Hello,

Our university's gait laboratory teaches student groups how a worn frame and a leg push on each other. We need an unpowered walking exoskeleton that also measures those forces, ten sets a year. Our own workshop has a saw, a pillar drill and a small lathe. Students must be able to strip a set with hand tools and make simple replacement pieces from ordinary stock.

We choose wearers of one build: 420 mm from hip to knee, 450 mm from knee to ankle, and the ankle about 90 mm above the sole of an indoor shoe 280 mm long. Thighs are 135 to 155 mm front to back, shins 95 to 115 mm.

Wearers walk, step sideways and climb single steps, indoors and dry. From standing straight, the frame must allow:
- hip: 100° forward, 25° back, 15° outward, and 30° of turn each way
- knee: straight to 100°
- ankle: 30° toes up, 25° toes down, 20° of roll each way
- the shoe must still bend at the ball of the foot.

It carries a 15 kg pack, and should take that weight to the floor in standing and walking. We also want help in straightening the knee, at least 8 N·m at 60° of bend, which we can change between trials.

We want to record the push at the front and back of each thigh and each shin, up to 20 kg at each place, and to know when each foot is on the ground. No cable may trail to a desk.

Without the pack it should weigh no more than 14 kg. Standing, it must fit between treadmill rails 600 mm apart. We can pay about €4,000 a set.

We understand that you run a general small-batch shop with machining, sheet work, welding, casting and printing, and outside suppliers for moulding, finishing and textiles.

Regards,
The gait laboratory

The designer's answer:

**What the pack does to a side frame**

The pack sits on the midline, but the leg structure has to run outside the wearer. I set the leg tubes 195 mm from the midline. Walking raises 15 kg to about 235 N on one leg (15 × 9.81 × 1.6). With the abduction pivots 45 mm from the midline, the lever to the leg is 150 mm, so the hip carries 35 N·m of roll. This moment sizes the hip.

The measuring points give the second case. A thigh cuff 270 mm below the hip, pushed with 196 N, puts 53 N·m on the hip's stops.

**Stock tube, bolted**

Machined aluminium joints or a welded frame would both work. The first would spend much of the €4,000 on machining. The second can't be stripped by students. I use 20 mm square steel tube and equal angle, sawn and drilled in jigs, with bolts and screws. Rivets would be quicker to set, but students would have to drill out 46 of them to strip a set. Ten sets pay for no dies or moulds.

Aluminium leg tubes would save about 0.9 kg. But I estimate that the stress round the thigh's pressed hip eye swings by some 400 MPa in a stride, and 6061-T6 yields near 275. The thigh is therefore S355 with a 1.5 mm wall, though the swing passes even its yield of 355 and leaves too little margin against fatigue. The shin is S235. The side arms and lateral tubes, which their pivots twist, are S355 with a 2 mm wall.

**Three hip axes, kept inboard**

Abduction turns on fore-and-aft pivots behind the pelvis, between two 3 mm aluminium plates. An aluminium cross tube below them is the stop both ways. A side arm runs forward from each lateral tube. Under its front end hangs a 50 × 50 × 5 angle, which carries an upright pin for rotation and a level pin for flexion. The angle's wall stands inboard of the thigh, which saves width.

An M5 bolt is the cheap pivot, but 35 N·m on a 5 mm shank is about 2,900 MPa. I turn solid 42CrMo4 pins with a 12 mm journal: 35 N·m / 170 mm³ = 206 MPa. Each pin is pressed into the angle and drawn down by a thin M10 nut.

Even a thin ball bearing of 12 mm bore needs an 18 mm seat, which leaves 1 mm of the 20 mm tube on each side. A greased bronze bush through both walls needs only 14 mm, and suits slow swinging.

The rear corner between lateral tube and side arm is a 32 mm length of 50 × 50 × 8 angle. It takes 29 N·m of pitch as well (235 N × 124 mm). That gives 85 MPa in bending and 61 in torsion, 135 combined. M6 screws through stepped dowel sleeves hold it, so the joint doesn't rely on friction alone.

**A knee whose axis moves**

A single pivot is simpler, but a human knee's axis shifts as it bends. A fixed one would drag the cuffs along the leg and disturb the readings. Two crossed links, 48 mm between centres, join housings of 50 × 25 × 2 tube. By 110° of bend the axis has moved about 20 mm back and 10 mm up on the thigh.

I estimate 18 N·m of roll here, 9 on each link. A link 16 × 5.6 mm sees 108 MPa in its shank and about 246 across the 9 mm eye, so it is S355. That leaves out the hole's notch and the load's return at every stride: the eye needs a fatigue sum before release, and a wider link if it fails. The links are laser cut from 6 mm plate, reamed in one jig and ground, because their thickness sets the end play. The housings' ends are milled to roll on each other, and butt at straight and at 110°.

**Help that a pump can change**

A sealed gas spring has one fixed force. A bought air cylinder, 20 mm bore and 125 mm stroke, can be pumped to suit each trial. At 0.4 MPa it pushes 126 N at 35 mm behind the knee: 4.4 N·m when straight. In a quick bend to 60° it gives 0.59 MPa × 314 mm² × 54 mm = 10 N·m.

The knee shortens the cylinder's air space from 32 to about 3.5 cm³, which alone would raise the pressure ninefold. A 42 cm³ reservoir keeps a quick full bend just under 0.9 MPa, where the safety valve opens. The cylinder bears 1.0. The valve's ring vents the air before the wearer sits or unstraps.

**Cuffs that measure**

Multi-axis force sensors would take most of the budget. Eight 20 kg bar load cells give the push that is asked for. Each cuff has a 25 mm crossbar with two sliders. Each slider carries an angle, a cell, a printed PETG pad and a foam liner. The front arm swings open when the wing nut's bolt is drawn.

The thigh has two pairs of cuff holes, 145 and 270 mm below the hip. The frame is laid out with the cuff in the upper pair and the angles on the sliders' inner faces. For wearing, the cuff moves to the lower pair and the angles go on the outer faces, which brings the pads over the foot.

**Ankle and foot**

An angle behind the shin carries the roll pivot, and its other leg carries flexion at the side of a 50 × 25 mm post. The post is bolted through an angle to a 3 mm aluminium foot plate. A bought butt hinge joins the toe plate, so the shoe bends. Under the straps' ends an M5 button head would come within about 2 mm of the floor, so low sleeve nuts hold them, 3.6 mm off it. Treads and webbing are cut from sheet and roll.

**Wires without a tether**

A bought logger with its own cell rides in a belt pouch. Eight load cells at 5 mA and two foot circuits near 1 mA draw 42 mA of its 100. Film sensors under heel and toes are meant to show stance. Cables are tied along the tubes, with slack loops behind the hips and ankles. The shin's cable crosses the knee inside the housings. The foot's leads end in a plug, so a foot comes off without cutting wire.

**Putting it together**

1. The pelvis builds up from its front plate, with the lateral tubes on greased sleeves.
2. Rear angles, side arms and hip angles follow.
3. Each knee is linked while its housings are empty, because the screws of its links and of its stop go in from inside. Then the tubes slide in and are shimmed and bolted.
4. Legs, feet, cuffs and cylinders go on, then back frame, belt, harness and cables.

For service, the bolted joints open with hand tools. Pressed pins and bushes are drawn with a screw puller, which must come with the sets and isn't in the model yet.

**Check against the brief**

- Hip: met; 111° forward, 30° back, 20° outward, 34° of turn each way.
- Knee: met; 0 to 110°.
- Ankle: met; 41° up, 32° down, 28° of roll. With the toes fully up, inward roll stops at 22°.
- Shoe bend: met, by the toe hinge, which turns 50° up in the model.
- Wearer's size: met; liners of 5 to 20 mm suit thighs of 130 to 160 and shins of 90 to 120. The tube lengths are fixed, so other builds need other tubes.
- Knee help: to be tested; by calculation 10 N·m at 60° in a quick bend and about 9 in a slow one, before seal friction, against the 8 asked for.
- Pack to the floor: missed in part. By estimate one leg props the walking pack only to about 6° of knee bend. Beyond that the wearer's knee shares it. The hips and ankles turn freely, so the wearer also balances the pack through belt, harness and cuffs. A bigger cylinder would also fight the swinging leg. Question to the laboratory: is support on a nearly straight leg enough, or should we develop a knee lock for stance, at more cost and a weight that may pass 14 kg?
- Force range: the cells read 20 kg. But full scale at the shin makes 51 N·m at the knee (196 N × 262 mm), and the butting ends bear about 35. At straight the cylinder can add 10 (0.9 MPa × 314 mm² × 35 mm), so against a knee stop the shin's push must stay under about 95 N: missed there. The housings must butt on solid steel blocks, which have to be worked out for 61 N·m, with room for the screws of the links and of the knee stop, and a way through for the shin's cable. The cells have no overload stops; one has to be worked out for each, between its angle and its pad.
- Foot contact: not shown yet. The heel's and toes' films share one signal, and a walking trial must show that it parts stance from swing under the glued treads.
- No tether: met; the logger, its cell and its card slot ride on the belt.
- Mass: to be weighed. The pieces add up to about 13 kg, against the 14 allowed. The added steel must fit in the 1 kg left.
- Width: met; 505 mm over the cylinders' lower bolts.
- Students' repairs: met in part. Bolted joints strip by hand, pressed pins and bushes with the screw puller, and the sawn and drilled pieces can be copied. But milled, ground and laser-cut pieces and the hip pins are ordered as spares.
- Price: not costed; parts and work for a set must be added up against the €4,000 before release. Stock tube, bar cells and a bought harness serve it.

Besides the knee links' eyes, three weak spots remain. The lateral tubes' pressed eyes have little fatigue margin by estimate, and need a cyclic test. So do the side arms' front eyes, where 35 N·m twists the same tube round a wider hole. A crack in any of these or at the thigh's hip eye could bring the wearer down, so all need more steel round the eye, inside the tube, as its neighbours stand 1 mm off, and sized by a fatigue sum before they are tested. A leg swings inward by its full 10° only when the other has moved out. The knee's ends catch a stride, and are no seat for kneeling or squatting, which the instructions must forbid.

**Thin eyes and bare knee ends**

The model that follows still has both. They hold up its release.

design.py (build123d, millimetres) builds the pieces and their assembly, and ends with product, the parts list, where each made piece names the folder of its shop programs. Part 1 of 4:

FILE: design.py
"""Passive lower-limb walking exoskeleton: seven axes a leg, crossed four-bar knees with air springs, eight load cells."""

import math
from collections import defaultdict, namedtuple

from build123d import *

# x points to the wearer's left, y backward and z up. In a leg, x counts outward from the middle of its tubes.

X, Y, Z = Vector(1, 0, 0), Vector(0, 1, 0), Vector(0, 0, 1)
UP, DOWN = (Align.CENTER, Align.CENTER, Align.MIN), (Align.CENTER, Align.CENTER, Align.MAX)

# ---------------------------------------------------------------- stock and standard sizes
Box_section = namedtuple("Box_section", "w h wall r")
TUBE = Box_section(20, 20, 1.5, 3)  # back frame, cross tube, legs and sliders
ARM_TUBE = TUBE._replace(wall=2)  # side arms and lateral tubes, which their pivots twist
SLEEVE = Box_section(25, 25, 2, 4)  # cuff crossbars
CASE = Box_section(25, 50, 2, 4)  # knee housings and ankle posts
HALF = TUBE.w / 2
ANGLE, ANGLE_T, STOUT_T = 50, 4, 5  # equal angle: at ankles and feet; at the hips and on the cuffs
FLAT = 4  # lugs, levers and stop plates
SHEET = 3  # pelvis and foot plates
WEBBING = 2
M4_HOLE, M5_HOLE, M8_HOLE = 4.5, 5.5, 9
M5, M5_PITCH, M5_AF = 5, 0.8, 8
M6, M6_PITCH = 6, 1
M5_FIT, M6_FIT = 5.1, 6.1  # where bolts carry a moment in shear
WASHER_T, HEAVY_WASHER_T, LARGE_WASHER_D = 1, 2, 15  # ISO 7089, DIN 7349 and ISO 7093, M5
PENNY_D, PENNY_T = 25, 1.5
M4, M4_PITCH, HINGE_HOLE = 4, 0.7, 4.2
EYELET, EYELET_HOLE = 5, 5.2  # sleeve nuts that hold the webbing, tapped M4
STRAP_NUT_L, STRAP_HEAD_D, STRAP_HEAD_T = 6, 10, 1.2
# Bolts that cross a bare tube are tightened to 3 N m: 3 kN, where its wall bears 3.6 under a washer and 4.6 under a flange nut.
PAIR = ((5.5, 3), (-5.5, -3))  # two bolts on a diagonal: along and across a tube

# At the pelvis and the ankles a bronze bush is pressed through both walls of the tube, and turns in grease on a steel sleeve that the bolt clamps tight.
# Bush and sleeve set the end play, whatever the tube measures
TUBE_SEAT, JOURNAL, SEAT = 12, 10, 8  # reamed H7: through both walls of a tube; in its bush; in the cylinder's tail
PRESS, JOURNAL_PLAY, CLOSE_PLAY, BUSH_BORE = 0.03, 0.08, 0.04, 5.2
GAP, END_PLAY = 1, 0.1  # from what turns to the face that keeps it; the play on each side
FLANGE_D, FLANGE_T = 16, GAP - END_PLAY
LEAD_IN = 0.3
ANKLE_CHEEK = HALF + GAP  # from the middle of a tube to the bracket that it turns on
CHEEK = ANKLE_CHEEK + WASHER_T  # at the pelvis the sleeve stands on its flange
Stop = namedtuple("Stop", "d foot_d af thread pitch")  # tapped sleeves on the stop screws
ROLL_SLEEVE, HIP_SLEEVE = Stop(8, 8, 7, M5, M5_PITCH), Stop(8, 12, 7, M5, M5_PITCH)
EXTENSION_SLEEVE = Stop(12, 16, 10, M6, M6_PITCH)  # it has the shorter lever of the thigh's two stops
STOP_L, STOP_FOOT_T, STOP_HEX_L = 24, 2.5, 4

# ---------------------------------------------------------------- skeleton, from the middle of the hip axis
LEG_X = 195
THIGH, SHIN = 420, 450
KNEE_Z, ANKLE_Z = -THIGH, -THIGH - SHIN
BACK_Y = 138

# ---------------------------------------------------------------- hip
# With the pack on one leg (234 N in walking) 35 N m of roll pass through both hip pivots and the rear corner.
HIP_TOP = 40
HIP_FRONT, HIP_REAR = -19, 29
# Each hip pivot is a solid pin. Its spigot is pressed into the angle, and a thin nut (35 N m, 18 kN) draws its flange down: the seat stays shut
# to 50 N m, and the journal's root sees 210 MPa of 750, of which the studs keep the outer ends
HIP_SEAT, HIP_JOURNAL, HIP_ROOT_R = 14, 12, 1  # reamed H7 through both walls of the tube; in its bush
PIN_FLANGE_D, PIN_FLANGE_T = 20, 2
PIN_SHOULDER = PIN_FLANGE_T + TUBE.w + 2 * GAP
Stud = namedtuple("Stud", "d pitch length relief_d relief_w")
ROTATION_STUD, FLEXION_STUD = (Stud(M5, M5_PITCH, length, 3.8, 1.6) for length in (20, 10))
SPIGOT, SPIGOT_L = Stud(10, 1, 8.5, 8.5, 2), 3  # its threaded end; its plain length
HIP_CHEEK = HALF + GAP + PIN_FLANGE_T
THIGH_CROWN = 3  # from the pivot up to the centre of the thigh's round top
ROTATION_STOP = 17  # outward from the upright pivot
FLEXION_STOP, EXTENSION_STOP = (-13, 20), (21, -4)  # y, z
ARM_Z = HIP_TOP + HIP_CHEEK
ARM_FRONT, ARM_REAR = -17, 148
ARM_BOLT_Y = 92
# The rear angle also carries 29 N m of pitch: 135 MPa in all.
REAR_W, REAR_T = 32, 8
# Each of its M6 screws (12 N m, 10 kN) clamps one wall of the tube to it through a stepped sleeve, which is pressed into the other wall and dowels
# the first to the angle. A pair stays shut to 41 N m, and its dowels carry the 2.3 kN of shear at 115 MPa even with no friction
REAR_PAIR = ((7.5, 1.2), (-7.5, -1.2))
DOWEL, DOWEL_L, DOWEL_PLAY, CORNER_PROUD = 8, 5.5, 0.02, 0.8  # reamed H7; its length in the angle and the sleeve's end over the tube

# ---------------------------------------------------------------- pelvis and back
LATERAL_Z = ARM_Z - ANGLE
LATERAL_END = LEG_X + 18
ABDUCTION_X, LATERAL_TAIL = 45, 31  # the tail meets the cross tube when the leg swings out
CROSS_HALF, CROSS_GAP = 100, 10
CROSS_Z = LATERAL_Z - TUBE.h - CROSS_GAP
POST_FOOT, POST_TOP = CROSS_Z + HALF, 178
CROSS_BOLT_X, POST_BOLTS_Z = 30, (0, 36)
PELVIS_RIM = 12
SPLICE_Z = (140, 165)
BACK_FOOT, BACK_TOP = 128, 520
HARNESS_BOLTS_Z = (335, 495)
PACK_W, PACK_FOOT, PACK_TOP = 140, 200, 530  # width
PACK_T, PACK_FLANGE, PACK_BEND_R, PACK_CORNER_R = 1.5, 25, 2, 8
PACK_SLOT, PACK_SLOT_X, PACK_SLOTS_Z = (28, 5), 45, (250, 365, 480)  # for the 25 mm straps of a load
PACK_WINDOW, PACK_WINDOW_X = (32, 64, 10), 36  # between the slots, to save weight
BELT_PLATE_W, BELT_PLATE_T, BELT_PLATE_FOOT = 116, 3, 98
BELT_BOLT_X, BELT_BOLT_Z = 42, 120

# ---------------------------------------------------------------- knee: a crossed four-bar, from the plane between its housings
# The pack's 18 N m of roll bend each link the flat way: 110 MPa in the shank and 250 at most across an eye, of 355; the housing's wall sees 230 round a pivot.
# Each eye runs between the flanges of two bronze bushes, which its screw (6 N m, 7 kN) clamps end to end, so that the knee cocks by 1 degree at most.
LINK, LINK_W, LINK_T, LINK_CORNER_R = 48, 16, 5.6, 3
LINK_PLATE = 6  # both faces are ground from this, so that the end play holds whatever the plate measures
LINK_SEAT, LINK_GAP, LINK_END_PLAY = 9, 2, 0.05  # reamed H7; from the housing; on each side
KNEE_PIN_Y = 12
KNEE_PIN_Z = math.sqrt((LINK / 2) ** 2 - KNEE_PIN_Y**2)
KNEE_BEND = 110  # the housings butt on their sloping rear corners; at straight they butt on their front halves
HOUSING_TOP, HOUSING_STOCK, ROLL_R = 54, 0.5, 30
KNEE_BOLT_Z, TUBE_END_Z = 42, 29
SHIM_W, SHIM_T = 18, (CASE.w - TUBE.w) / 2 - CASE.wall  # picked to fill the gap on each side of the tube
STOP_SCREWS = ((-2.5, 19.5), (2.5, 8.5))  # x, z
STOP_W, STOP_TOP, STOP_FOOT = 20, 26, -16
SPARE_HOLE_DROP = 22  # the lower housing has the same pair of holes, empty

# ---------------------------------------------------------------- knee cylinder: ISO 6432, 20 bore, 125 stroke
BORE, STROKE, BARREL, CAP_D, CAP_L = 20, 125, 21.3, 27, 16
NOSE_D, NOSE_L, NOSE_AF, NOSE_NUT_T = 22, 20, 30, 7
ROD, ROD_SHOULDER, ROD_THREAD = 8, 24, 20
TAIL_PIN, TANG_W, TANG_R = 71 + STROKE, 16, 11  # from the nose's shoulder
PORT, PORT_PITCH, PORT_FACE, PORT_DEPTH = 9.73, 0.907, 12.5, 7.5  # G1/8
EYE_D, EYE_W, EYE_REACH, BALL_D, BALL_W = 22, 9, 36, 15.88, 12  # rod end, ISO 12240-4, M8
M8_NUT_T, M8_THIN_NUT_T = 6.8, 4
ROD_END_SEAT = ROD_SHOULDER + 1 + M8_THIN_NUT_T
CYLINDER_SHUT = TAIL_PIN + ROD_END_SEAT + EYE_REACH
LUG_Z, LUG_W, LUG_PIN_Y = -110, 22, 34  # on the thigh
LEVER_PIN = (35, -54)  # y, z from the knee
LEVER_TOP, LEVER_FOOT, LEVER_REAR, LEVER_RELIEF = -30, -64, 45, 12.5
CYLINDER_X = CASE.w / 2 + FLAT + M8_NUT_T + BALL_W / 2
TAIL_COLLAR = CYLINDER_X - TANG_W / 2 - END_PLAY - HALF - FLAT
# A reservoir with a fill valve and a safety valve lies between the cylinder and the wearer, on the piston side's port
RESERVOIR_L, RESERVOIR_END, RESERVOIR_OFFSET = 160, 12, (CAP_D + BARREL) / 2
ELBOW_REACH, AIRWAY, FITTING_THREAD = 14, 4, 6
TEE_AF, TEE_L, TEE_BRANCH = 14, 21, (0, 10, 7)

# ---------------------------------------------------------------- cuffs
THIGH_CUFF_Z, SHIN_CUFF_Z = -145, KNEE_Z - 262
LOW_CUFF_Z = -270  # second pair of holes: for wearing, the thigh cuff moves here, where it fits the limb and clears the belt
# For wearing, each cuff angle also goes on its slider's outer face, on the same bolts. That moves the pads 25 outward, over the middle of the foot:
# each strap then lies flat on its crossbar, and the buckles of the two legs pass 60 apart.
SLICE = 20  # width of the cuff angles
CUFF_X = -HALF - SLEEVE.w / 2
BAR_FRONT, BAR_REAR = -53, 47
FORK_ROOT, FORK_W, FORK_R = -12, SLEEVE.h - 2 * SLEEVE.wall, 3.5
BAR_BOLTS_Y = (21, 41)
SLIDER_START = 13
SLIDER_SPARE_Y = (31, 51)
SLIDER_SHIM_W, SLIDER_SHIM_T = 14, 0.4  # above and below a slider, picked to leave it 0.2 of play in its crossbar
ANGLE_LAP, ANGLE_BOLT = 24, 11.5  # over the slider; from the slider's end to the middle of its pair of bolts
CELL_L, CELL_W, CELL_HOLES = 80, 12.7, (5, 20)  # bar load cell, holes from each end
CELL_ROOT = 23.5  # from the angle's corner
PAD_H, PAD_T, PAD_BOSS_W = 45, 8, 27
PAD_FACE, TUNNEL_W, TUNNEL_T = 2.6, 39, 2.6  # the strap slides through a tunnel behind the pad's face
PAD_SINK, PAD_GRIP = 9, 6  # round and under the heads of its screws
CUFF_STRAP_W, STRAP_TAIL, BUCKLE_SPAN, BUCKLE_BAR = 38, 40, 34, 4
STRAP_SPARE = (60, (60, 30), 25)  # the rear tail, which lets the ring out by 100
# Foam liners of 5 to 20 fit a cuff to its wearer; those drawn leave 154 between the thigh's pads and 106 between the shin's.
Cuff = namedtuple("Cuff", "slider_end radius half_angle boss liner")
THIGH_CUFF, SHIN_CUFF = Cuff(88, 60, 37, 3.3, 8), Cuff(73, 50, 29, 8.3, 12)
LINER_LIP = 4  # past each end of a pad
PLUG_L, PLUG_W, PLUG_T, PLUG_PITCH, PLUG_X = 14, 12, 5, 2.5, -9  # four-pole plug; its middle from the angle's corner
LEAD_D, LEAD_COIL_R, LEAD_COLOURS = 0.9, 14.5, ("red", "black", "white", "green")
SOCKET_L, SHROUD_L, SHROUD_T, SOCKET_TIE = 8, 8, 1, 6  # behind the plug's mouth; its shroud over the plug; from that mouth to the tie round the shroud
SOCKET_W, SOCKET_T = PLUG_W + 2 * SHROUD_T, PLUG_T + 2 * SHROUD_T
TIE_W, TIE_T = 2.5, 1

# ---------------------------------------------------------------- loom and logger
CABLE_D, BRANCH_D, FOOT_LEAD_D = 3.5, 2.5, 1.5  # seven, four and two cores
LOOM = HALF + CABLE_D / 2  # from the middle of a tube to a cable that lies on it
POST_TIE_Z, LATERAL_TIE_X, ARM_TIE_Y, CROSSBAR_TIE_Y = 80, 125, 65, 31
THIGH_TIES_Z, SHIN_TIES_Z, FOOT_TIES_Z = (-75, -190, -345), (KNEE_Z - 85, KNEE_Z - 210), (ANKLE_Z + 65, ANKLE_Z + 105)
BRANCH_X = 9  # outward from the middle of a crossbar, past its bolt heads
SPLICE_L, SPLICE_W, SPLICE_H = 32, 7, 9  # the sleeve in which a cuff's cable divides
POUCH_W, POUCH_H, POUCH_T, POUCH_R, POUCH_EDGE, POUCH_SKIN = 135, 140, 30, 35, 14, 2
POUCH_ANGLE, POUCH_Z, MESH_H = 5, 208, 75  # on the belt's left wing, where the hip pushes it aside as the leg swings out
LOGGER_T, LOGGER_W, LOGGER_H, LOGGER_Y = 25, 60, 90, -15  # from the middle of the pouch
JACK_D, JACK_L, JACK_PITCH, JACK_PLUG_L = 12, 7, 18, 34  # GX12

# ---------------------------------------------------------------- ankle and foot, from the ankle's axes
SHIN_END = 14
ANKLE_W, ANKLE_CORNER_X = 24, -26
ROLL_STOP = 16
TONGUE_APEX, TONGUE_TAPER, TONGUE_R = 25, 25, 1  # ahead of the pivot; degrees a side; at its tip
POST_X = ANKLE_CORNER_X - GAP - CASE.w / 2
POST_HEAD, SOLE_Z = 23, -92
TOES_DOWN_STOP, TOES_UP_STOP = (-16, 17), (-14, -20)  # y, z
FOOT_SCREWS, FOOT_SPARE, FOOT_SCREW_Y = (20, 40), 72, 15  # from the corner of the foot angle; the plate's third pair of holes is empty
FOOT_W, HEEL_Y, BALL_Y = 100, 55, -125
FOOT_EDGE_X = POST_X - CASE.w / 2
FOOT_X = FOOT_EDGE_X - FOOT_W / 2
BALL_HOLES = (-24, 0, 24)
TOE_GAP, TOE_Y, TOE_R = 6, -225, 40
HINGE_L, HINGE_W, HINGE_T, HINGE_HOLE_Y = 60, 34, 1.2, 10  # a butt hinge under both plates, its knuckles in their gap
KNUCKLE, KNUCKLES, HINGE_PIN = 5.2, 5, 2.8
HINGE_Y, HINGE_Z = BALL_Y - TOE_GAP / 2, KNUCKLE / 2 - HINGE_T  # z from the plates' underside
TOE_BEND = 50
TREAD_T, TREAD_POCKET, TREAD_NOTCH = 10, 13, 5  # the lowest head is 3.6 off the floor: 3 of the tread may wear away
ARCH_W, ARCH_L, ARCH_Y = 40, 110, -50  # a window in the tread
GRIP_T, GRIP_HOLE, GRIP_PITCH = 3, 4, 11
# Two films between plates and treads, under the heel and the toes, tell stance from swing
SENSOR_D, SENSOR_TAIL, SENSOR_TAIL_W, SENSOR_T = 28, 42, 6, 0.4
Film = namedtuple("Film", "y slant")  # where its tail ends; degrees by which the tail points backward
HEEL_FILM, TOE_FILM = Film(24, -20), Film(-147, 20)
TAIL_X, TAIL_NOTCH_L = 42, 20  # each tail ends in a notch of its tread
SOLE_TIE_X, SOLE_TIE_Y, SOLE_TIE_HOLE = 45, 8, 3.5  # there its lead is tied to the plate's edge, so far behind the tail
ANKLE_TIE_Z = SOLE_Z + sum(FOOT_SCREWS) / 2
BINDING_W, BINDING_FOOT, BINDING_SCREW_X, BINDING_R, BINDING_TAIL = 25, 22, 40, 30, 45
Binding = namedtuple("Binding", "y height")
TOE_BINDING, INSTEP_BINDING, ANKLE_BINDING = Binding(-170, 52), Binding(-85, 80), Binding(-46, 108)
LOOP_W, LOOP_H, LOOP_WIRE, LOOP_Z = 32, 14, 4, 6  # a steel loop at the sole's outer edge, over the middle of its wire
TAPE_T, TAB_FOLD = LOOP_WIRE / 2, 0.2  # hook and loop tape, pressed together; between the layers of a tab
HEEL_STRAP_W, HEEL_STRAP_Z, HEEL_STRAP_START, HEEL_R, HEEL_BOLT_Y = 20, -30, 3, 40, 14

BELT_R, BELT_X, BELT_T = 125, 18, 14  # two arcs, their centres off the middle
BELT_BACK = BACK_Y - HALF - BELT_PLATE_T
BELT_Y = BELT_BACK - BELT_T / 2 - BELT_R
BELT_Z, BELT_H, BELT_WEB = 145, 126, 50
WING_REAR, WING_FRONT = 52, -56  # degrees from the side
ROW_W, ROW_PITCH, ROW_Z = 25, 38, 25  # PALS webbing
LUMBAR_W, LUMBAR_H, LUMBAR_T, PAD_SKIN = 170, 150, 30, 4
SUNK = 17  # pockets in the lumbar pad for washers and heads
RING_ANGLE, RING_W, RING_H, RING_WIRE, RING_TAB, LUMBAR_RING_X = -44, 30, 20, 4, 8, 40
HEM_W, HEM_T = 12, 0.8  # the tape that binds a wing's edges
PANEL_W, PANEL_FOOT, PANEL_TOP, PANEL_T, PANEL_R = 260, 300, 550, 2, 60  # width
PANEL_Y, YOKE_FOOT = BACK_Y + HALF - PANEL_T, 515
SHOULDER_X, SHOULDER_W, SHOULDER_T = 95, 58, 10
SHOULDER_START_Z, SHOULDER_R, CHEST_R, CHEST_TURN, CHEST_RUN = 540, 95, 165, 85, 100
CHEST_Y, CHEST_STRAP_Z, HARNESS_WEB, HARNESS_TAIL_Z = -127, 470, 25, 30

Stance = namedtuple("Stance", "side abduction rotation flexion knee roll toes")
STANCE = {"left": Stance(1, 4, 3, -5, 10, -13, 1), "right": Stance(-1, 6, 2, -2, 13, -22, 2)}
LEAN_BACK = 12

STEEL, ANGLE_STEEL, BAR_STEEL, SHIM_STEEL = "mild steel S235", "structural steel S355", "free-cutting steel 11SMnPb30", "stainless steel 304"
ALUMINIUM, TUBE_ALUMINIUM, BRONZE = "aluminium 5052-H32", "aluminium 6061-T6", "phosphor bronze"
PIN_STEEL = "alloy steel 42CrMo4"  # as sold, about 30 HRC

# ================================================================ holes, shared with the machines' programs
Bore = namedtuple("Bore", "at along d depth ream", defaults=(None,))


def across(at, along, d, width=TUBE.w, **more):
    """A hole through both walls of a tube; at lies on the tube's middle."""
    return Bore(Vector(at) - along * width / 2, along, d, width, **more)


def seat(at, along, width=TUBE.w, d=TUBE_SEAT):
    """A reamed hole; drills over 13 come in steps of 0.5."""
    return across(at, along, d - (0.5 if d > 13 else 0.2), width, ream=d)


def leg_pair(z, width=TUBE.w):
    return [across((0, y, z + dz), X, M5_HOLE, width) for dz, y in PAIR]


def knee_pair(way):
    """y, z of the two bolts that hold a tube in the upper (1) or lower (-1) housing."""
    return [(-y, way * (KNEE_BOLT_Z + dz)) for dz, y in PAIR]


def housing_bores(way):
    pins = [(y, way * KNEE_PIN_Z) for y in (-KNEE_PIN_Y, KNEE_PIN_Y)]
    screws = [(x, z if way > 0 else -z - SPARE_HOLE_DROP) for x, z in STOP_SCREWS]
    return [across((0, y, z), X, M5_FIT, CASE.w) for y, z in pins + knee_pair(way)] + [Bore(Vector(x, -CASE.h / 2, z), Y, M5_FIT, CASE.wall) for x, z in screws]


def hip_bores(side):
    wall = -side * (HIP_CHEEK + STOUT_T)
    return [
        seat((0, 0, HIP_TOP - STOUT_T / 2), -Z, STOUT_T, SPIGOT.d),
        seat((wall + side * STOUT_T / 2, 0, 0), X * side, STOUT_T, SPIGOT.d),
        Bore(Vector(side * ROTATION_STOP, 0, HIP_TOP), -Z, M5_HOLE, STOUT_T),
        *[Bore(Vector(wall, *spot), X * side, d, STOUT_T) for spot, d in ((FLEXION_STOP, M5_HOLE), (EXTENSION_STOP, M6_FIT))],
    ]


def corner_bores(spots, along):
    """For the corner sleeves, toward the rear angle: the dowel's seat through both walls, and the sleeve's in the first."""
    return [bore for at in spots for bore in (seat(at, along, d=DOWEL), seat(at, along)._replace(depth=ARM_TUBE.wall))]


def slider_bores(cuff):
    spare = SLIDER_SPARE_Y if cuff is THIGH_CUFF else ()
    return [
        *[across((0, y, 0), Z, M5_HOLE) for y in BAR_BOLTS_Y],
        *[across((0, cuff.slider_end - ANGLE_BOLT + dy, z), X, M5_HOLE) for dy, z in PAIR],
        *[across((0, y, 0), X, M4_HOLE) for y in spare],
    ]


POST_BORES = [across((0, 0, z), Y, M5_HOLE) for z in POST_BOLTS_Z + SPLICE_Z]
BACK_BORES = [across((0, 0, z), Y, M5_HOLE) for z in SPLICE_Z + HARNESS_BOLTS_Z]
CROSS_BORES = [across((x, 0, 0), Y, M5_HOLE) for x in (-CROSS_BOLT_X, CROSS_BOLT_X)]
LATERAL_CORNER = [Vector(LEG_X + x, 0, z) for x, z in REAR_PAIR]
ARM_CORNER = [Vector(x, ARM_BOLT_Y + y, 0) for y, x in REAR_PAIR]
LATERAL_BORES = [seat((ABDUCTION_X, 0, 0), Y), *corner_bores(LATERAL_CORNER, -Y)]
ARM_BORES = [seat((0, 0, 0), -Z, d=HIP_SEAT), *corner_bores(ARM_CORNER, -Z)]
REAR_ANGLE_BORES = [
    *[seat((x, -REAR_T / 2, HALF - ANGLE + z), -Y, REAR_T, DOWEL) for x, z in REAR_PAIR],
    *[seat(at + (0, HALF - BACK_Y, -REAR_T / 2), -Z, REAR_T, DOWEL) for at in ARM_CORNER],
]
THIGH_BORES = [seat((0, 0, 0), X, d=HIP_SEAT), *leg_pair(LUG_Z), *leg_pair(THIGH_CUFF_Z), *leg_pair(LOW_CUFF_Z), *[across((0, y, KNEE_Z + z), X, M5_FIT) for y, z in knee_pair(1)]]
SHIN_BORES = [*[across((0, y, z), X, M5_FIT) for y, z in knee_pair(-1)], *leg_pair(SHIN_CUFF_Z - KNEE_Z), seat((0, 0, -SHIN), Y)]
BAR_BORES = [*leg_pair(0, SLEEVE.w), *[across((0, way * y, 0), Z, M5_HOLE, SLEEVE.h) for y in BAR_BOLTS_Y for way in (-1, 1)]]
CUFF_ANGLE_BORES = [
    *[Bore(Vector(0, ANGLE_LAP - ANGLE - ANGLE_BOLT + y, z), -X, M5_HOLE, STOUT_T) for y, z in PAIR],
    *[Bore(Vector(-CELL_ROOT - x, 0, 0), -Y, M5_HOLE, STOUT_T) for x in CELL_HOLES],
]
ANKLE_BORES = [
    *[Bore(Vector(x, ANKLE_CHEEK + ANGLE_T, 0), -Y, M5_HOLE, ANGLE_T) for x in (0, ROLL_STOP)],
    Bore(Vector(ANKLE_CORNER_X, 0, 0), X, M5_HOLE, ANGLE_T),
]
FOOT_SCREW_GRID = [(reach, way * FOOT_SCREW_Y) for reach in FOOT_SCREWS for way in (-1, 1)]
ANKLE_POST_BORES = [
    seat((0, 0, 0), X, CASE.w),
    *[across((0, y, z), X, M5_HOLE, CASE.w) for y, z in (TOES_DOWN_STOP, TOES_UP_STOP)],
    *[across((0, y, SOLE_Z + z), X, M5_FIT, CASE.w) for z, y in FOOT_SCREW_GRID],
    across((0, HEEL_BOLT_Y, HEEL_STRAP_Z), X, M5_HOLE, CASE.w),
]
FOOT_ANGLE_BORES = [
    *[Bore(Vector(0, y, z), -X, M5_FIT, ANGLE_T) for z, y in FOOT_SCREW_GRID],
    *[Bore(Vector(-x, y, 0), Z, M5_FIT, ANGLE_T) for x, y in FOOT_SCREW_GRID],
]
LINK_BORES = [seat((x, 0, LINK_T / 2), Z, LINK_T, LINK_SEAT) for x in (0, LINK)]


def drill(bores):
    for bore in bores:
        with Locations(Plane(bore.at, z_dir=bore.along)):
            Cylinder((bore.ream or bore.d) / 2, bore.depth, align=UP, mode=Mode.SUBTRACT)


# ================================================================ sections
SECTION_PLANE = {"X": Plane.YZ, "Y": Plane.ZX, "Z": Plane.XY}
Cut = namedtuple("Cut", "axis start end")  # a sawn length


def tube_section(box):
    with BuildSketch() as section:
        RectangleRounded(box.w, box.h, box.r)
        RectangleRounded(box.w - 2 * box.wall, box.h - 2 * box.wall, box.r - box.wall, mode=Mode.SUBTRACT)
    return section.sketch


def sawn_tube(box, cut, bores):
    with BuildPart() as tube:
        extrude(SECTION_PLANE[cut.axis].offset(cut.start) * tube_section(box), amount=cut.end - cut.start)
        drill(bores)
    return tube.part


def sawn_angle(t, cut, corner, legs, bores):
    """A length of equal angle; corner and the signs of its legs are given in the plane of its section."""
    a, b = legs
    with BuildPart() as angle:
        with BuildSketch(SECTION_PLANE[cut.axis].offset(cut.start)):
            with Locations(corner):
                with Locations((a * ANGLE / 2, b * t / 2)):
                    Rectangle(ANGLE, t)
                with Locations((a * t / 2, b * ANGLE / 2)):
                    Rectangle(t, ANGLE)
        extrude(amount=cut.end - cut.start)
        drill(bores)
    return angle.part


POST_CUT = Cut("Z", POST_FOOT, POST_TOP)
BACK_CUT = Cut("Z", BACK_FOOT, BACK_TOP)
CROSS_CUT = Cut("X", -CROSS_HALF, CROSS_HALF)
LATERAL_CUT = Cut("X", ABDUCTION_X - LATERAL_TAIL, LATERAL_END)
ARM_CUT = Cut("Y", ARM_FRONT, ARM_REAR)
THIGH_CUT = Cut("Z", KNEE_Z + TUBE_END_Z, THIGH_CROWN + HALF)
SHIN_CUT = Cut("Z", -SHIN - SHIN_END, -TUBE_END_Z)
BAR_CUT = Cut("Y", BAR_FRONT, BAR_REAR)
ANKLE_POST_CUT = Cut("Z", SOLE_Z, POST_HEAD)
REAR_ANGLE = REAR_T, Cut("X", -REAR_W / 2, REAR_W / 2), (0, 0), (-1, -1)
CUFF_ANGLE = STOUT_T, Cut("Z", -SLICE / 2, SLICE / 2), (0, 0), (-1, -1)
ANKLE_ANGLE = ANGLE_T, Cut("Z", -ANKLE_W / 2, ANKLE_W / 2), (ANKLE_CORNER_X, ANKLE_CHEEK + ANGLE_T), (1, -1)
FOOT_ANGLE = ANGLE_T, Cut("Y", -CASE.h / 2, CASE.h / 2), (0, 0), (1, -1)


def hip_angle(side):
    return STOUT_T, Cut("Y", HIP_FRONT, HIP_REAR), (HIP_TOP, -side * (HIP_CHEEK + STOUT_T)), (-1, side)


def housing_cut(way):
    return Cut("Z", *sorted((-way * HOUSING_STOCK, way * HOUSING_TOP)))


def slider_cut(cuff):
    return Cut("Y", SLIDER_START, cuff.slider_end)


# ================================================================ pelvis and back
def make_back_post():
    return sawn_tube(TUBE, POST_CUT, POST_BORES)


def make_back_tube():
    return sawn_tube(TUBE, BACK_CUT, BACK_BORES)


def make_cross_tube():
    return sawn_tube(TUBE, CROSS_CUT, CROSS_BORES)


def make_lateral_tube():
    return sawn_tube(ARM_TUBE, LATERAL_CUT, LATERAL_BORES)


def make_side_arm():
    return sawn_tube(ARM_TUBE, ARM_CUT, ARM_BORES)


def make_rear_angle():
    return sawn_angle(*REAR_ANGLE, REAR_ANGLE_BORES)


PELVIS_BOLTS = [(-CROSS_BOLT_X, CROSS_Z), (CROSS_BOLT_X, CROSS_Z), *[(0, z) for z in POST_BOLTS_Z]]
PELVIS_PIVOTS = [(ABDUCTION_X, LATERAL_Z), (-ABDUCTION_X, LATERAL_Z)]


def make_pelvis_plate():
    """One of the two cheeks that join post and cross tube and carry the abduction pivots"""
    wide, top = ABDUCTION_X + PELVIS_RIM, POST_BOLTS_Z[-1] + PELVIS_RIM
    half = [(wide, CROSS_Z - HALF), (wide, LATERAL_Z + PELVIS_RIM), (PELVIS_RIM, top)]
    with BuildPart() as plate:
        with BuildSketch() as outline:
            Polygon(*half, *[(-x, z) for x, z in reversed(half)], align=None)
            fillet(outline.vertices(), 6)
            with Locations(*PELVIS_BOLTS, *PELVIS_PIVOTS):
                Circle(M5_HOLE / 2, mode=Mode.SUBTRACT)
        extrude(amount=SHEET)
    return plate.part


def make_belt_plate():
    """Stiffens the lumbar pad"""
    with BuildPart() as plate:
        with BuildSketch():
            with Locations((0, (BELT_PLATE_FOOT + POST_TOP) / 2)):
                RectangleRounded(BELT_PLATE_W, POST_TOP - BELT_PLATE_FOOT, 12)
            with Locations(*[(0, z) for z in SPLICE_Z], (-BELT_BOLT_X, BELT_BOLT_Z), (BELT_BOLT_X, BELT_BOLT_Z)):
                Circle(M5_HOLE / 2, mode=Mode.SUBTRACT)
        extrude(amount=BELT_PLATE_T)
    return plate.part


def pack_plate_holes():
    with BuildSketch() as holes:
        with Locations(*[(0, z) for z in HARNESS_BOLTS_Z]):
            Circle(M5_HOLE / 2)
        with Locations(*[(way * PACK_SLOT_X, z) for z in PACK_SLOTS_Z for way in (-1, 1)]):
            SlotOverall(*PACK_SLOT, rotation=90)
        with Locations(*[(way * PACK_WINDOW_X, (low + high) / 2) for low, high in zip(PACK_SLOTS_Z, PACK_SLOTS_Z[1:]) for way in (-1, 1)]):
            RectangleRounded(*PACK_WINDOW)
    return holes.sketch


def make_pack_plate():
    """A shallow channel behind the back tube, to which a load is strapped."""
    middle, length = (PACK_FOOT + PACK_TOP) / 2, PACK_TOP - PACK_FOOT
    with BuildPart() as plate:
        with Locations((0, middle, 0)):
            Box(PACK_W, length, PACK_FLANGE, align=UP)
        fillet(plate.edges().filter_by(Axis.Y).group_by(Axis.Z)[0], PACK_BEND_R + PACK_T)
        fillet(plate.edges().filter_by(Axis.X).group_by(Axis.Z)[-1], PACK_CORNER_R)
        with BuildSketch(Plane.XZ.offset(-middle)):
            with Locations((0, PACK_T + PACK_FLANGE)):
                RectangleRounded(PACK_W - 2 * PACK_T, 2 * PACK_FLANGE, PACK_BEND_R)
        extrude(amount=length, both=True, mode=Mode.SUBTRACT)
        extrude(pack_plate_holes(), amount=PACK_T, mode=Mode.SUBTRACT)
    return plate.part


def back_outline(top, hole):
    with BuildSketch() as outline:
        with Locations((0, (PANEL_FOOT + top) / 2)):
            Rectangle(PANEL_W, top - PANEL_FOOT)
        fillet(outline.vertices().group_by(Axis.Y)[0], PANEL_R)
        fillet(outline.vertices().group_by(Axis.Y)[-1], 5)
        with Locations(*[(0, z) for z in HARNESS_BOLTS_Z]):
            Circle(hole / 2, mode=Mode.SUBTRACT)
    return outline.sketch


def make_back_cushion():
    """Cloth-faced foam on the harness's back panel, with room for the heads of its bolts"""
    with BuildPart() as cushion:
        extrude(back_outline(YOKE_FOOT, PENNY_D + 2), amount=SHOULDER_T)
    return cushion.part


# ================================================================ hip, thigh, knee and shin
def make_left_hip_angle():
    return sawn_angle(*hip_angle(1), hip_bores(1))


def make_right_hip_angle():
    with BuildPart() as angle:
        add(mirror(make_left_hip_angle(), Plane.YZ, mode=Mode.PRIVATE))
    return angle.part


def make_thigh_tube():
    with BuildPart() as tube:
        add(sawn_tube(TUBE, THIGH_CUT, THIGH_BORES))
        with BuildSketch(Plane.YZ):  # the top is rounded, to pass the stops
            with Locations((0, THIGH_CROWN)):
                Rectangle(TUBE.h, HALF, align=(Align.CENTER, Align.MIN))
                Circle(HALF, mode=Mode.SUBTRACT)
        extrude(amount=HALF, both=True, mode=Mode.SUBTRACT)
    return tube.part


def make_shin_tube():
    return sawn_tube(TUBE, SHIN_CUT, SHIN_BORES)


def mirror_y(bend):
    """In a bent knee the housings mirror each other in a line that rises backward at half the bend. Here it crosses the plane of their ends."""
    half = math.radians(bend) / 2
    reach = math.hypot(LINK / 2 * math.sin(half), KNEE_PIN_Z * math.cos(half))
    return (reach - KNEE_PIN_Z * math.cos(half)) / math.sin(half)


def roll_line(way):
    """A housing's end: flat in front, sloping behind, and rounded between so that one rolls round the other."""
    corner, rear, slope = mirror_y(KNEE_BEND), CASE.h / 2, math.tan(math.radians(KNEE_BEND) / 2)
    with BuildLine(Plane.YZ) as line:
        FilletPolyline((-rear, 0), (corner, 0), (rear, way * (rear - corner) * slope), radius=ROLL_R)
    return Wire(line.edges())


def knee_housing(way):
    with BuildPart() as housing:
        add(sawn_tube(CASE, housing_cut(way), housing_bores(way)))
        with BuildSketch(Plane.YZ):
            with BuildLine():
                end = Plane.YZ.to_local_coords(roll_line(way))
                add(end)
                Polyline(end @ 0, (-CASE.h / 2, -way * HOUSING_STOCK), (CASE.h / 2, -way * HOUSING_STOCK), end @ 1)
            make_face()
        extrude(amount=CASE.w / 2, both=True, mode=Mode.SUBTRACT)
    return housing.part


def make_upper_knee_housing():
    return knee_housing(1)


def make_lower_knee_housing():
    return knee_housing(-1)


def make_knee_link():
    with BuildPart() as link:
        with BuildSketch():
            with Locations((LINK / 2, 0)):
                RectangleRounded(LINK + LINK_W, LINK_W, LINK_CORNER_R)
        extrude(amount=LINK_T)
        drill(LINK_BORES)
    return link.part


def make_knee_shim():
    with BuildPart() as shim:
        with BuildSketch():
            RectangleRounded(SHIM_W, 2 * (HOUSING_TOP - KNEE_BOLT_Z), 2)
            with Locations(*[(y, z - KNEE_BOLT_Z) for y, z in knee_pair(1)]):
                Circle(M5_HOLE / 2, mode=Mode.SUBTRACT)
        extrude(amount=SHIM_T)
    return shim.part


def make_knee_stop():
    """It meets the lower housing as the ends butt, and covers the gap where they close."""
    with BuildPart() as stop:
        with BuildSketch():
            with Locations((0, (STOP_TOP + STOP_FOOT) / 2)):
                RectangleRounded(STOP_W, STOP_TOP - STOP_FOOT, 1)
            with Locations(*STOP_SCREWS):
                Circle(M5_FIT / 2, mode=Mode.SUBTRACT)
        extrude(amount=FLAT)
    return stop.part


def make_cylinder_lug():
    with BuildPart() as lug:
        with BuildSketch():
            with Locations(((LUG_PIN_Y - 1) / 2, 0)):
                RectangleRounded(LUG_PIN_Y + LUG_W + 1, LUG_W, 2)
            with Locations(*[(y, z) for z, y in PAIR], (LUG_PIN_Y, 0)):
                Circle(M5_HOLE / 2, mode=Mode.SUBTRACT)
        extrude(amount=FLAT)
    return lug.part


def make_knee_lever():
    """The plate on the lower housing that the cylinder pushes on."""
    front = -CASE.h / 2
    with BuildPart() as lever:
        with BuildSketch():
            with Locations(((front + LEVER_REAR) / 2, (LEVER_TOP + LEVER_FOOT) / 2)):
                RectangleRounded(LEVER_REAR - front, LEVER_TOP - LEVER_FOOT, 2)
            with Locations((-KNEE_PIN_Y, -KNEE_PIN_Z)):
                Circle(LEVER_RELIEF, mode=Mode.SUBTRACT)  # room for the link's end
            with Locations(*knee_pair(-1)):
                Circle(M5_HOLE / 2, mode=Mode.SUBTRACT)
            with Locations(LEVER_PIN):
                Circle(M8_HOLE / 2, mode=Mode.SUBTRACT)
        extrude(amount=FLAT)
    return lever.part


Bush = namedtuple("Bush", "journal flange_d flange_t length bore mouth edge", defaults=(BUSH_BORE, 0, 0))  # mouth, edge: chamfers in the bore and on the flange
PIVOT_BUSH, POST_BUSH = (Bush(TUBE_SEAT + PRESS, FLANGE_D, FLANGE_T, box.w + 2 * FLANGE_T, JOURNAL) for box in (TUBE, CASE))
PIVOT_SLEEVE, POST_SLEEVE = (Bush(JOURNAL - JOURNAL_PLAY, FLANGE_D, WASHER_T, WASHER_T + box.w + 2 * GAP) for box in (TUBE, CASE))
HIP_BUSH = Bush(HIP_SEAT + PRESS, 18, FLANGE_T, TUBE.w + 2 * FLANGE_T, HIP_JOURNAL, mouth=0.8)
LINK_BUSH = Bush(LINK_SEAT - CLOSE_PLAY, FLANGE_D, LINK_GAP - LINK_END_PLAY, LINK_GAP + LINK_T / 2)
CORNER_SLEEVE = Bush(DOWEL - DOWEL_PLAY, TUBE_SEAT + PRESS, CORNER_PROUD + ARM_TUBE.w - ARM_TUBE.wall, CORNER_PROUD + ARM_TUBE.w + DOWEL_L, 6.2, edge=LEAD_IN)
TAIL_BUSH = Bush(SEAT - JOURNAL_PLAY, 14, TAIL_COLLAR, TAIL_COLLAR + TANG_W + 2 * END_PLAY)


def rims(turned_piece, z):
    """Its round edges at that height, from the axis outward."""
    return turned_piece.edges().filter_by(GeomType.CIRCLE).filter_by_position(Axis.Z, z - 0.01, z + 0.01).sort_by(SortBy.RADIUS)


def flanged_bush(size):
    with BuildPart() as bush:
        Cylinder(size.journal / 2, size.length, align=UP)
        chamfer(bush.edges().sort_by(Axis.Z)[-1], LEAD_IN)
        Cylinder(size.flange_d / 2, size.flange_t, align=UP)
        if size.edge:
            chamfer(rims(bush, size.flange_t)[-1], size.edge)
        Cylinder(size.bore / 2, size.length, align=UP, mode=Mode.SUBTRACT)
        if size.mouth:
            chamfer(rims(bush, 0)[0], size.mouth)
    return bush.part


def make_pivot_bush():
    return flanged_bush(PIVOT_BUSH)


def make_post_bush():
    return flanged_bush(POST_BUSH)


def make_pivot_sleeve():
    return flanged_bush(PIVOT_SLEEVE)


def make_post_sleeve():
    return flanged_bush(POST_SLEEVE)


def make_link_bush():
    return flanged_bush(LINK_BUSH)


def make_tail_bush():
    return flanged_bush(TAIL_BUSH)


def make_hip_bush():
    return flanged_bush(HIP_BUSH)


def make_corner_sleeve():
    return flanged_bush(CORNER_SLEEVE)


def thread_chamfer(stud):
    return (stud.d - stud.relief_d) / 2


def threaded_end(stud):
    """It stands on its relief, on z = 0."""
    with BuildPart() as end:
        with Locations((0, 0, stud.length)):
            Cylinder(stud.d / 2, stud.length - stud.relief_w, align=DOWN)
        chamfer(rims(end, stud.length), thread_chamfer(stud))
        Cylinder(stud.relief_d / 2, stud.relief_w, align=UP)
    return end.part


def hip_pin(stud):
    """Its flange seats on z = 0, with the spigot below; the stud takes the washer and nut that keep the tube on."""
    with BuildPart() as pin:
        Cylinder(PIN_FLANGE_D / 2, PIN_FLANGE_T, align=UP)
        Cylinder((HIP_JOURNAL - CLOSE_PLAY) / 2, PIN_SHOULDER, align=UP)
        Cylinder((SPIGOT.d + PRESS) / 2, SPIGOT_L, align=DOWN)
        fillet(rims(pin, PIN_FLANGE_T)[0], HIP_ROOT_R)
        chamfer(rims(pin, PIN_SHOULDER) + rims(pin, -SPIGOT_L), LEAD_IN)
        for end, z, way in ((stud, PIN_SHOULDER, Z), (SPIGOT, -SPIGOT_L, -Z)):
            with Locations(Plane((0, 0, z), z_dir=way)):
                add(threaded_end(end))
    return pin.part


def make_rotation_pin():
    return hip_pin(ROTATION_STUD)


def make_flexion_pin():
    return hip_pin(FLEXION_STUD)


def stop_sleeve(size):
    """Tapped right through, and tightened by the hexagon at its tip. It is round where the tube meets it."""
    with BuildPart() as sleeve:
        Cylinder(size.d / 2, STOP_L, align=UP)
        chamfer(rims(sleeve, STOP_L), LEAD_IN)
        Cylinder(size.foot_d / 2, STOP_FOOT_T, align=UP)
        with BuildSketch(Plane.XY.offset(STOP_L)):
            Circle(size.d)
            RegularPolygon(size.af / 2, 6, major_radius=False, mode=Mode.SUBTRACT)
        extrude(amount=-STOP_HEX_L, mode=Mode.SUBTRACT)
        Hole(size.thread / 2)
    return sleeve.part


def make_stop_sleeve():
    return stop_sleeve(ROLL_SLEEVE)


def make_hip_stop_sleeve():
    return stop_sleeve(HIP_SLEEVE)


def make_extension_stop_sleeve():
    return stop_sleeve(EXTENSION_SLEEVE)

# ================================================================ webbing
Strap = namedtuple("Strap", "start runs width holes t", defaults=((), WEBBING))
# start: the plane of the first run's underside; runs: lengths, and between them (inner radius, degrees up); holes: (mm along, diameter)


def strap_line(strap):
    """The middle line of a strap."""
    with BuildLine() as line:
        at, heading = Vector(0, strap.t / 2), X
        for run in strap.runs:
            edge = JernArc(at, heading, run[0] + strap.t / 2, run[1]) if isinstance(run, tuple) else Line(at, at + heading * run)
            at, heading = edge @ 1, edge % 1
    return Plane.XZ * Wire(line.edges())


def formed_strap(strap):
    line = strap_line(strap)
    with BuildPart() as band:
        with BuildSketch(Plane.YZ):
            Rectangle(strap.width, strap.t, align=(Align.CENTER, Align.MIN))
        sweep(path=line)
        for along, d in strap.holes:
            t = along / line.length
            with Locations(Plane(line @ t, z_dir=(line % t).cross(Y))):
                Cylinder(d / 2, strap.t + TAB_FOLD, mode=Mode.SUBTRACT)
    with BuildPart() as placed:
        with Locations(strap.start):
            add(band.part)
    return placed.part


# ================================================================ cuffs
def make_cuff_crossbar():
    with BuildPart() as bar:
        add(sawn_tube(SLEEVE, BAR_CUT, BAR_BORES))
        with BuildSketch(Plane.YZ):  # the front half loses its side walls and is a fork
            with Locations((BAR_FRONT, 0)):
                RectangleRounded(2 * (FORK_ROOT - BAR_FRONT), FORK_W, FORK_R)
        extrude(amount=SLEEVE.w, both=True, mode=Mode.SUBTRACT)
    return bar.part


def make_thigh_slider():
    return sawn_tube(TUBE, slider_cut(THIGH_CUFF), slider_bores(THIGH_CUFF))


def make_shin_slider():
    return sawn_tube(TUBE, slider_cut(SHIN_CUFF), slider_bores(SHIN_CUFF))


def make_slider_shim():
    with BuildPart() as shim:
        with BuildSketch():
            with Locations((0, (SLIDER_START + BAR_REAR) / 2)):
                RectangleRounded(SLIDER_SHIM_W, BAR_REAR - SLIDER_START, 2)
            with Locations(*[(0, y) for y in BAR_BOLTS_Y]):
                Circle(M5_HOLE / 2, mode=Mode.SUBTRACT)
        extrude(amount=SLIDER_SHIM_T)
    return shim.part


def make_cuff_angle():
    return sawn_angle(*CUFF_ANGLE, CUFF_ANGLE_BORES)


PAD_SCREW_X = (CELL_HOLES[1] - CELL_HOLES[0]) / 2
PAD_X = -CELL_ROOT - CELL_L + CELL_HOLES[0] + PAD_SCREW_X  # from the angle's corner


def corner_y(cuff):
    return cuff.slider_end - ANGLE_LAP + ANGLE


def pad_y(cuff):
    """Its hollow face, from the angle's corner."""
    return -STOUT_T - CELL_W - cuff.boss - PAD_T


def pad_screw_y(cuff):
    """The top of a screw's head, from the hollow face."""
    return PAD_T + cuff.boss - PAD_GRIP


def cuff_pad(cuff):
    """The middle of the hollow face is the origin; the load cell lies toward +y."""
    back, limb = PAD_T + cuff.boss, Axis((0, -cuff.radius, 0), Z)
    with BuildPart() as pad:
        with BuildSketch(Plane.YZ):
            Rectangle(PAD_T, PAD_H, align=(Align.MIN, Align.CENTER))
        revolve(axis=limb, revolution_arc=cuff.half_angle)
        mirror(about=Plane.YZ)
        with BuildSketch(Plane.YZ):  # the boss slopes at 45 degrees, to print without support
            root = PAD_T / 2
            Polygon((back, -CELL_W / 2), (back, CELL_W / 2), (root, CELL_W / 2 + back - root), (root, -CELL_W / 2 - back + root), align=None)
        extrude(amount=PAD_BOSS_W / 2, both=True)
        with BuildSketch(Plane.YZ):
            with Locations((PAD_FACE, 0)):
                Rectangle(TUNNEL_T, TUNNEL_W, align=(Align.MIN, Align.CENTER))
        revolve(axis=limb, mode=Mode.SUBTRACT)
        with Locations(*[Plane((x, pad_screw_y(cuff), 0), z_dir=-Y) for x in (-PAD_SCREW_X, PAD_SCREW_X)]):
            CounterSinkHole(M4_HOLE / 2, PAD_SINK / 2, depth=PAD_GRIP, counter_sink_angle=90)
            Cylinder(PAD_SINK / 2, back, align=UP, mode=Mode.SUBTRACT)
    return pad.part


def make_thigh_pad():
    return cuff_pad(THIGH_CUFF)


def make_shin_pad():
    return cuff_pad(SHIN_CUFF)


def cuff_liner(cuff):
    """Foam in the hollow of a pad, with the pad's origin."""
    a = math.radians(cuff.half_angle)
    along, inward = Vector(math.cos(a), math.sin(a)), Vector(math.sin(a), -math.cos(a))
    start = Plane(-Y * cuff.radius - inward * cuff.radius - along * LINER_LIP, x_dir=along, z_dir=inward)
    return Strap(start, [LINER_LIP, (cuff.radius - cuff.liner, 2 * cuff.half_angle), LINER_LIP], PAD_H, t=cuff.liner)


def make_thigh_liner():
    return formed_strap(cuff_liner(THIGH_CUFF))


def make_shin_liner():
    return formed_strap(cuff_liner(SHIN_CUFF))


Ring = namedtuple("Ring", "strap buckle_x")


def cuff_ring(cuff):
    """A strap round the leg, from one bar of the buckle through both pads to the other; the origin lies between the pads."""
    a, joint, half_t = math.radians(cuff.half_angle), 3, WEBBING / 2
    tunnel, waist = cuff.radius + PAD_FACE, cuff.radius - 15
    end_x = (tunnel + half_t) * math.sin(a) + joint * math.cos(a)
    end_y = corner_y(cuff) + pad_y(cuff) - cuff.radius + (tunnel + half_t) * math.cos(a) - joint * math.sin(a)
    inner_side = end_y - (waist + half_t) * math.cos(a) - BUCKLE_SPAN / 2
    buckle_x = -end_x - (waist + half_t) * (1 - math.sin(a)) - half_t - BUCKLE_BAR / 2
    half = [(BUCKLE_BAR / 2, 180), inner_side, (waist, cuff.half_angle - 90), joint, (tunnel, -2 * cuff.half_angle), joint]
    runs = [STRAP_TAIL, *half, (end_y / math.cos(a) - half_t, 2 * cuff.half_angle - 180), *reversed(half), *STRAP_SPARE]
    start = Plane((buckle_x - BUCKLE_BAR / 2 - WEBBING, -BUCKLE_SPAN / 2 - STRAP_TAIL, 0), x_dir=Y, z_dir=X)
    return Ring(Strap(start, runs, CUFF_STRAP_W), buckle_x)


def make_thigh_strap():
    return formed_strap(cuff_ring(THIGH_CUFF).strap)


def make_shin_strap():
    return formed_strap(cuff_ring(SHIN_CUFF).strap)


# ================================================================ ankle and foot
def tongue_line():
    """The inner leg of the ankle angle ends in a blunt point between the nuts of the two stop bolts"""
    shoulder = ANKLE_W / 2 / math.tan(math.radians(TONGUE_TAPER)) - TONGUE_APEX
    with BuildLine(Plane.YZ) as line:
        FilletPolyline((shoulder, -ANKLE_W / 2), (-TONGUE_APEX, 0), (shoulder, ANKLE_W / 2), radius=TONGUE_R)
    return Wire(line.edges())


def make_ankle_angle():
    with BuildPart() as angle:
        add(sawn_angle(*ANKLE_ANGLE, ANKLE_BORES))
        with BuildSketch(Plane.YZ.offset(ANKLE_CORNER_X)):
            with BuildLine():
                tongue = Plane.YZ.to_local_coords(tongue_line())
                add(tongue)
                Polyline(tongue @ 0, (-ANGLE, -ANKLE_W), (-ANGLE, ANKLE_W), tongue @ 1)
            make_face()
        extrude(amount=ANGLE_T, dir=X, mode=Mode.SUBTRACT)
    return angle.part


def make_ankle_post():
    return sawn_tube(CASE, ANKLE_POST_CUT, ANKLE_POST_BORES)


def make_foot_angle():
    return sawn_angle(*FOOT_ANGLE, FOOT_ANGLE_BORES)


def binding_screws(*bindings):
    return [(way * BINDING_SCREW_X, binding.y) for binding in bindings for way in (-1, 1)]


def hinge_screws(way):
    """In the foot plate (1) or the toe plate (-1)."""
    return [(x, HINGE_Y + way * HINGE_HOLE_Y) for x in BALL_HOLES]


def tie_hole(film):
    return [(SOLE_TIE_X, film.y + SOLE_TIE_Y)]


PLATE_SCREWS = [(FOOT_W / 2 - x, y) for x, y in FOOT_SCREW_GRID]
PLATE_SPARES = [(FOOT_W / 2 - FOOT_SPARE, way * FOOT_SCREW_Y) for way in (-1, 1)]


def foot_outline():
    with BuildSketch() as outline:
        with Locations((0, (HEEL_Y + BALL_Y) / 2)):
            RectangleRounded(FOOT_W, HEEL_Y - BALL_Y, 1.5)
    return outline.sketch


def toe_outline():
    with BuildSketch() as outline:
        with Locations((0, (BALL_Y - TOE_GAP + TOE_Y) / 2)):
            Rectangle(FOOT_W, BALL_Y - TOE_GAP - TOE_Y)
        fillet(outline.vertices().group_by(Axis.Y)[0], TOE_R)
        fillet(outline.vertices().group_by(Axis.Y)[-1], 1.5)
    return outline.sketch


def make_foot_plate():
    with BuildPart() as plate:
        with BuildSketch():
            add(foot_outline())
            for holes, d in (
                (PLATE_SCREWS + PLATE_SPARES, M5_FIT), (hinge_screws(1), HINGE_HOLE), (binding_screws(INSTEP_BINDING, ANKLE_BINDING), EYELET_HOLE), (tie_hole(HEEL_FILM), SOLE_TIE_HOLE),
            ):
                with Locations(*holes):
                    Circle(d / 2, mode=Mode.SUBTRACT)
        extrude(amount=SHEET)
    return plate.part


def make_toe_plate():
    with BuildPart() as plate:
        with BuildSketch():
            add(toe_outline())
            for holes, d in ((hinge_screws(-1), HINGE_HOLE), (binding_screws(TOE_BINDING), EYELET_HOLE), (tie_hole(TOE_FILM), SOLE_TIE_HOLE)):
                with Locations(*holes):
                    Circle(d / 2, mode=Mode.SUBTRACT)
        extrude(amount=SHEET)
    return plate.part


def tail_notch(film):
    with BuildSketch() as notch:
        with Locations((FOOT_W / 2, film.y + (TAIL_NOTCH_L - SENSOR_TAIL_W) / 2)):
            RectangleRounded(FOOT_W - 2 * TAIL_X, TAIL_NOTCH_L, 1)
    return notch.sketch


def make_toe_grip():
    with BuildPart() as grip:
        with BuildSketch():
            add(toe_outline())
            with Locations(*binding_screws(TOE_BINDING)):
                Circle(TREAD_POCKET / 2, mode=Mode.SUBTRACT)
            with Locations(*hinge_screws(-1)):
                Circle(M4 + 0.5, mode=Mode.SUBTRACT)
            add(tail_notch(TOE_FILM), mode=Mode.SUBTRACT)
            with Locations((0, TOE_BINDING.y - GRIP_PITCH)):
                with GridLocations(GRIP_PITCH, GRIP_PITCH, 6, 6):
                    Circle(GRIP_HOLE / 2, mode=Mode.SUBTRACT)
        extrude(amount=GRIP_T)
    return grip.part


def tread_reliefs(*bindings):
    """Room for the hinge and for the ends of the bindings."""
    with BuildSketch() as reliefs:
        with Locations((0, HINGE_Y)):
            RectangleRounded(HINGE_L + 2, HINGE_W + 2, 2)
        with Locations(*[(way * FOOT_W / 2, binding.y) for binding in bindings for way in (-1, 1)]):
            RectangleRounded(2 * BINDING_FOOT + 2, BINDING_W + 2, 2)
    return reliefs.sketch


def make_tread():
    with BuildPart() as tread:
        with BuildSketch():
            add(foot_outline())
            add(tread_reliefs(INSTEP_BINDING, ANKLE_BINDING), mode=Mode.SUBTRACT)
            add(tail_notch(HEEL_FILM), mode=Mode.SUBTRACT)
            with Locations(*PLATE_SCREWS):
                Circle(TREAD_POCKET / 2, mode=Mode.SUBTRACT)
            with Locations((0, ARCH_Y)):
                RectangleRounded(ARCH_W, ARCH_L, 10, mode=Mode.SUBTRACT)
        extrude(amount=TREAD_T)
    return tread.part


def make_toe_tread():
    with BuildPart() as tread:
        with BuildSketch():
            add(toe_outline())
            add(tread_reliefs(TOE_BINDING), mode=Mode.SUBTRACT)
            add(tail_notch(TOE_FILM), mode=Mode.SUBTRACT)
            for way, start in ((1, -90), (-1, -162)):  # lugs round both corners
                with Locations((way * (FOOT_W / 2 - TOE_R), TOE_Y + TOE_R)):
                    with PolarLocations(TOE_R, 5, start, 90):
                        SlotOverall(2 * TREAD_NOTCH, TREAD_NOTCH, mode=Mode.SUBTRACT)
        extrude(amount=TREAD_T)
    return tread.part


BINDING_SIDE = FOOT_W / 2 + WEBBING  # where a strap's inner face stands beside the plate
BINDING_TOP = 2 * (BINDING_SIDE - BINDING_R)  # its flat run over the shoe
LOOP_X = BINDING_SIDE + WEBBING + LOOP_WIRE / 2
BINDING_HOLE = BINDING_SCREW_X - FOOT_W / 2 + BINDING_FOOT  # from the end of the webbing


def shoulder_z(binding):
    """Where a binding begins to bend over the shoe, from the plate's underside."""
    return SHEET + binding.height - BINDING_R


def binding_strap(binding):
    """From under the plate's inner edge over the shoe, through the loop at the outer edge and back on itself, with a tail to pull it tight."""
    rise, drop = shoulder_z(binding) - WEBBING, shoulder_z(binding) - LOOP_Z - LOOP_H
    over = [BINDING_FOOT, (WEBBING, 90), rise, (BINDING_R, 90), BINDING_TOP, (BINDING_R, 90), drop]
    back = [(LOOP_WIRE / 2, -180), drop, (BINDING_R + WEBBING + LOOP_WIRE, -90), BINDING_TOP + BINDING_TAIL]
    return Strap(Plane((BINDING_FOOT - FOOT_W / 2, 0, -WEBBING), x_dir=-X, z_dir=Z), over + back, BINDING_W, [(BINDING_HOLE, EYELET_HOLE)])


def make_toe_strap():
    return formed_strap(binding_strap(TOE_BINDING))


def make_instep_strap():
    return formed_strap(binding_strap(INSTEP_BINDING))


def make_ankle_strap():
    return formed_strap(binding_strap(ANKLE_BINDING))


HEEL_BACK = HEEL_Y + 12
HEEL_STRAP = Strap(
    Plane((FOOT_W / 2, HEEL_STRAP_START, 0), x_dir=Y, z_dir=-X),
    [HEEL_BACK - HEEL_R - HEEL_STRAP_START, (HEEL_R, 90), FOOT_W - WEBBING - 2 * HEEL_R, (HEEL_R, 90), HEEL_BACK - HEEL_R - ANKLE_BINDING.y + BINDING_W / 2],
    HEEL_STRAP_W,
    [(HEEL_BOLT_Y - HEEL_STRAP_START, M5_HOLE)],
)


def make_heel_strap():
    return formed_strap(HEEL_STRAP)


# ================================================================ standard parts
def hexagon(af, height):
    with BuildPart() as prism:
        with BuildSketch():
            RegularPolygon(af / 2, 6, major_radius=False)
        extrude(amount=height)
        with BuildSketch(Plane.XZ):
            Polygon((0, 0), (af / 2, 0), (0.6 * af, 0.07 * af), (0.6 * af, height - 0.07 * af), (af / 2, height), (0, height), align=None)
        revolve(axis=Axis.Z, mode=Mode.INTERSECT)
    return prism.part


def shank(d, length):
    with BuildPart() as pin:
        Cylinder(d / 2, length, align=DOWN)
        chamfer(pin.edges().sort_by(Axis.Z)[0], 0.6)
    return pin.part


HEXAGONS = {4: (7, 2.8, 3.2, 5), 5: (M5_AF, 3.5, 4.7, 6.2), 8: (13, 5.3, M8_NUT_T, 9.2)}  # across flats; height of head, nut and lock nut
THIN_NUTS = {8: (13, M8_THIN_NUT_T), 10: (16, 5)}  # across flats, height
FLANGE_NUTS = {5: (M5_AF, 5, 11.8), 6: (10, 6, 14.2)}  # across flats, height, flange
PAN_HEADS = {5: (9.5, 3.7), 6: (12, 4.6)}  # across, high
BUTTON_HEADS = {4: (7.6, 2.2, 2.5), 5: (9.5, 2.75, 3), 6: (10.5, 3.3, 4)}  # across, high, key


def make_hex_bolt(d, length):
    with BuildPart() as bolt:
        add(hexagon(*HEXAGONS[d][:2]))
        add(shank(d, length))
    return bolt.part


def plain_nut(d, af, height):
    with BuildPart() as nut:
        add(hexagon(af, height))
        Hole(d / 2)
    return nut.part


def make_nut(d):
    af, _, height, _ = HEXAGONS[d]
    return plain_nut(d, af, height)


def make_thin_nut(d):
    return plain_nut(d, *THIN_NUTS[d])


def make_lock_nut(d):
    af, _, height, whole = HEXAGONS[d]
    with BuildPart() as nut:
        add(hexagon(af, height))
        with Locations((0, 0, height)):
            Cone(0.47 * af, 0.4 * af, whole - height, align=UP)
        Hole(d / 2)
    return nut.part
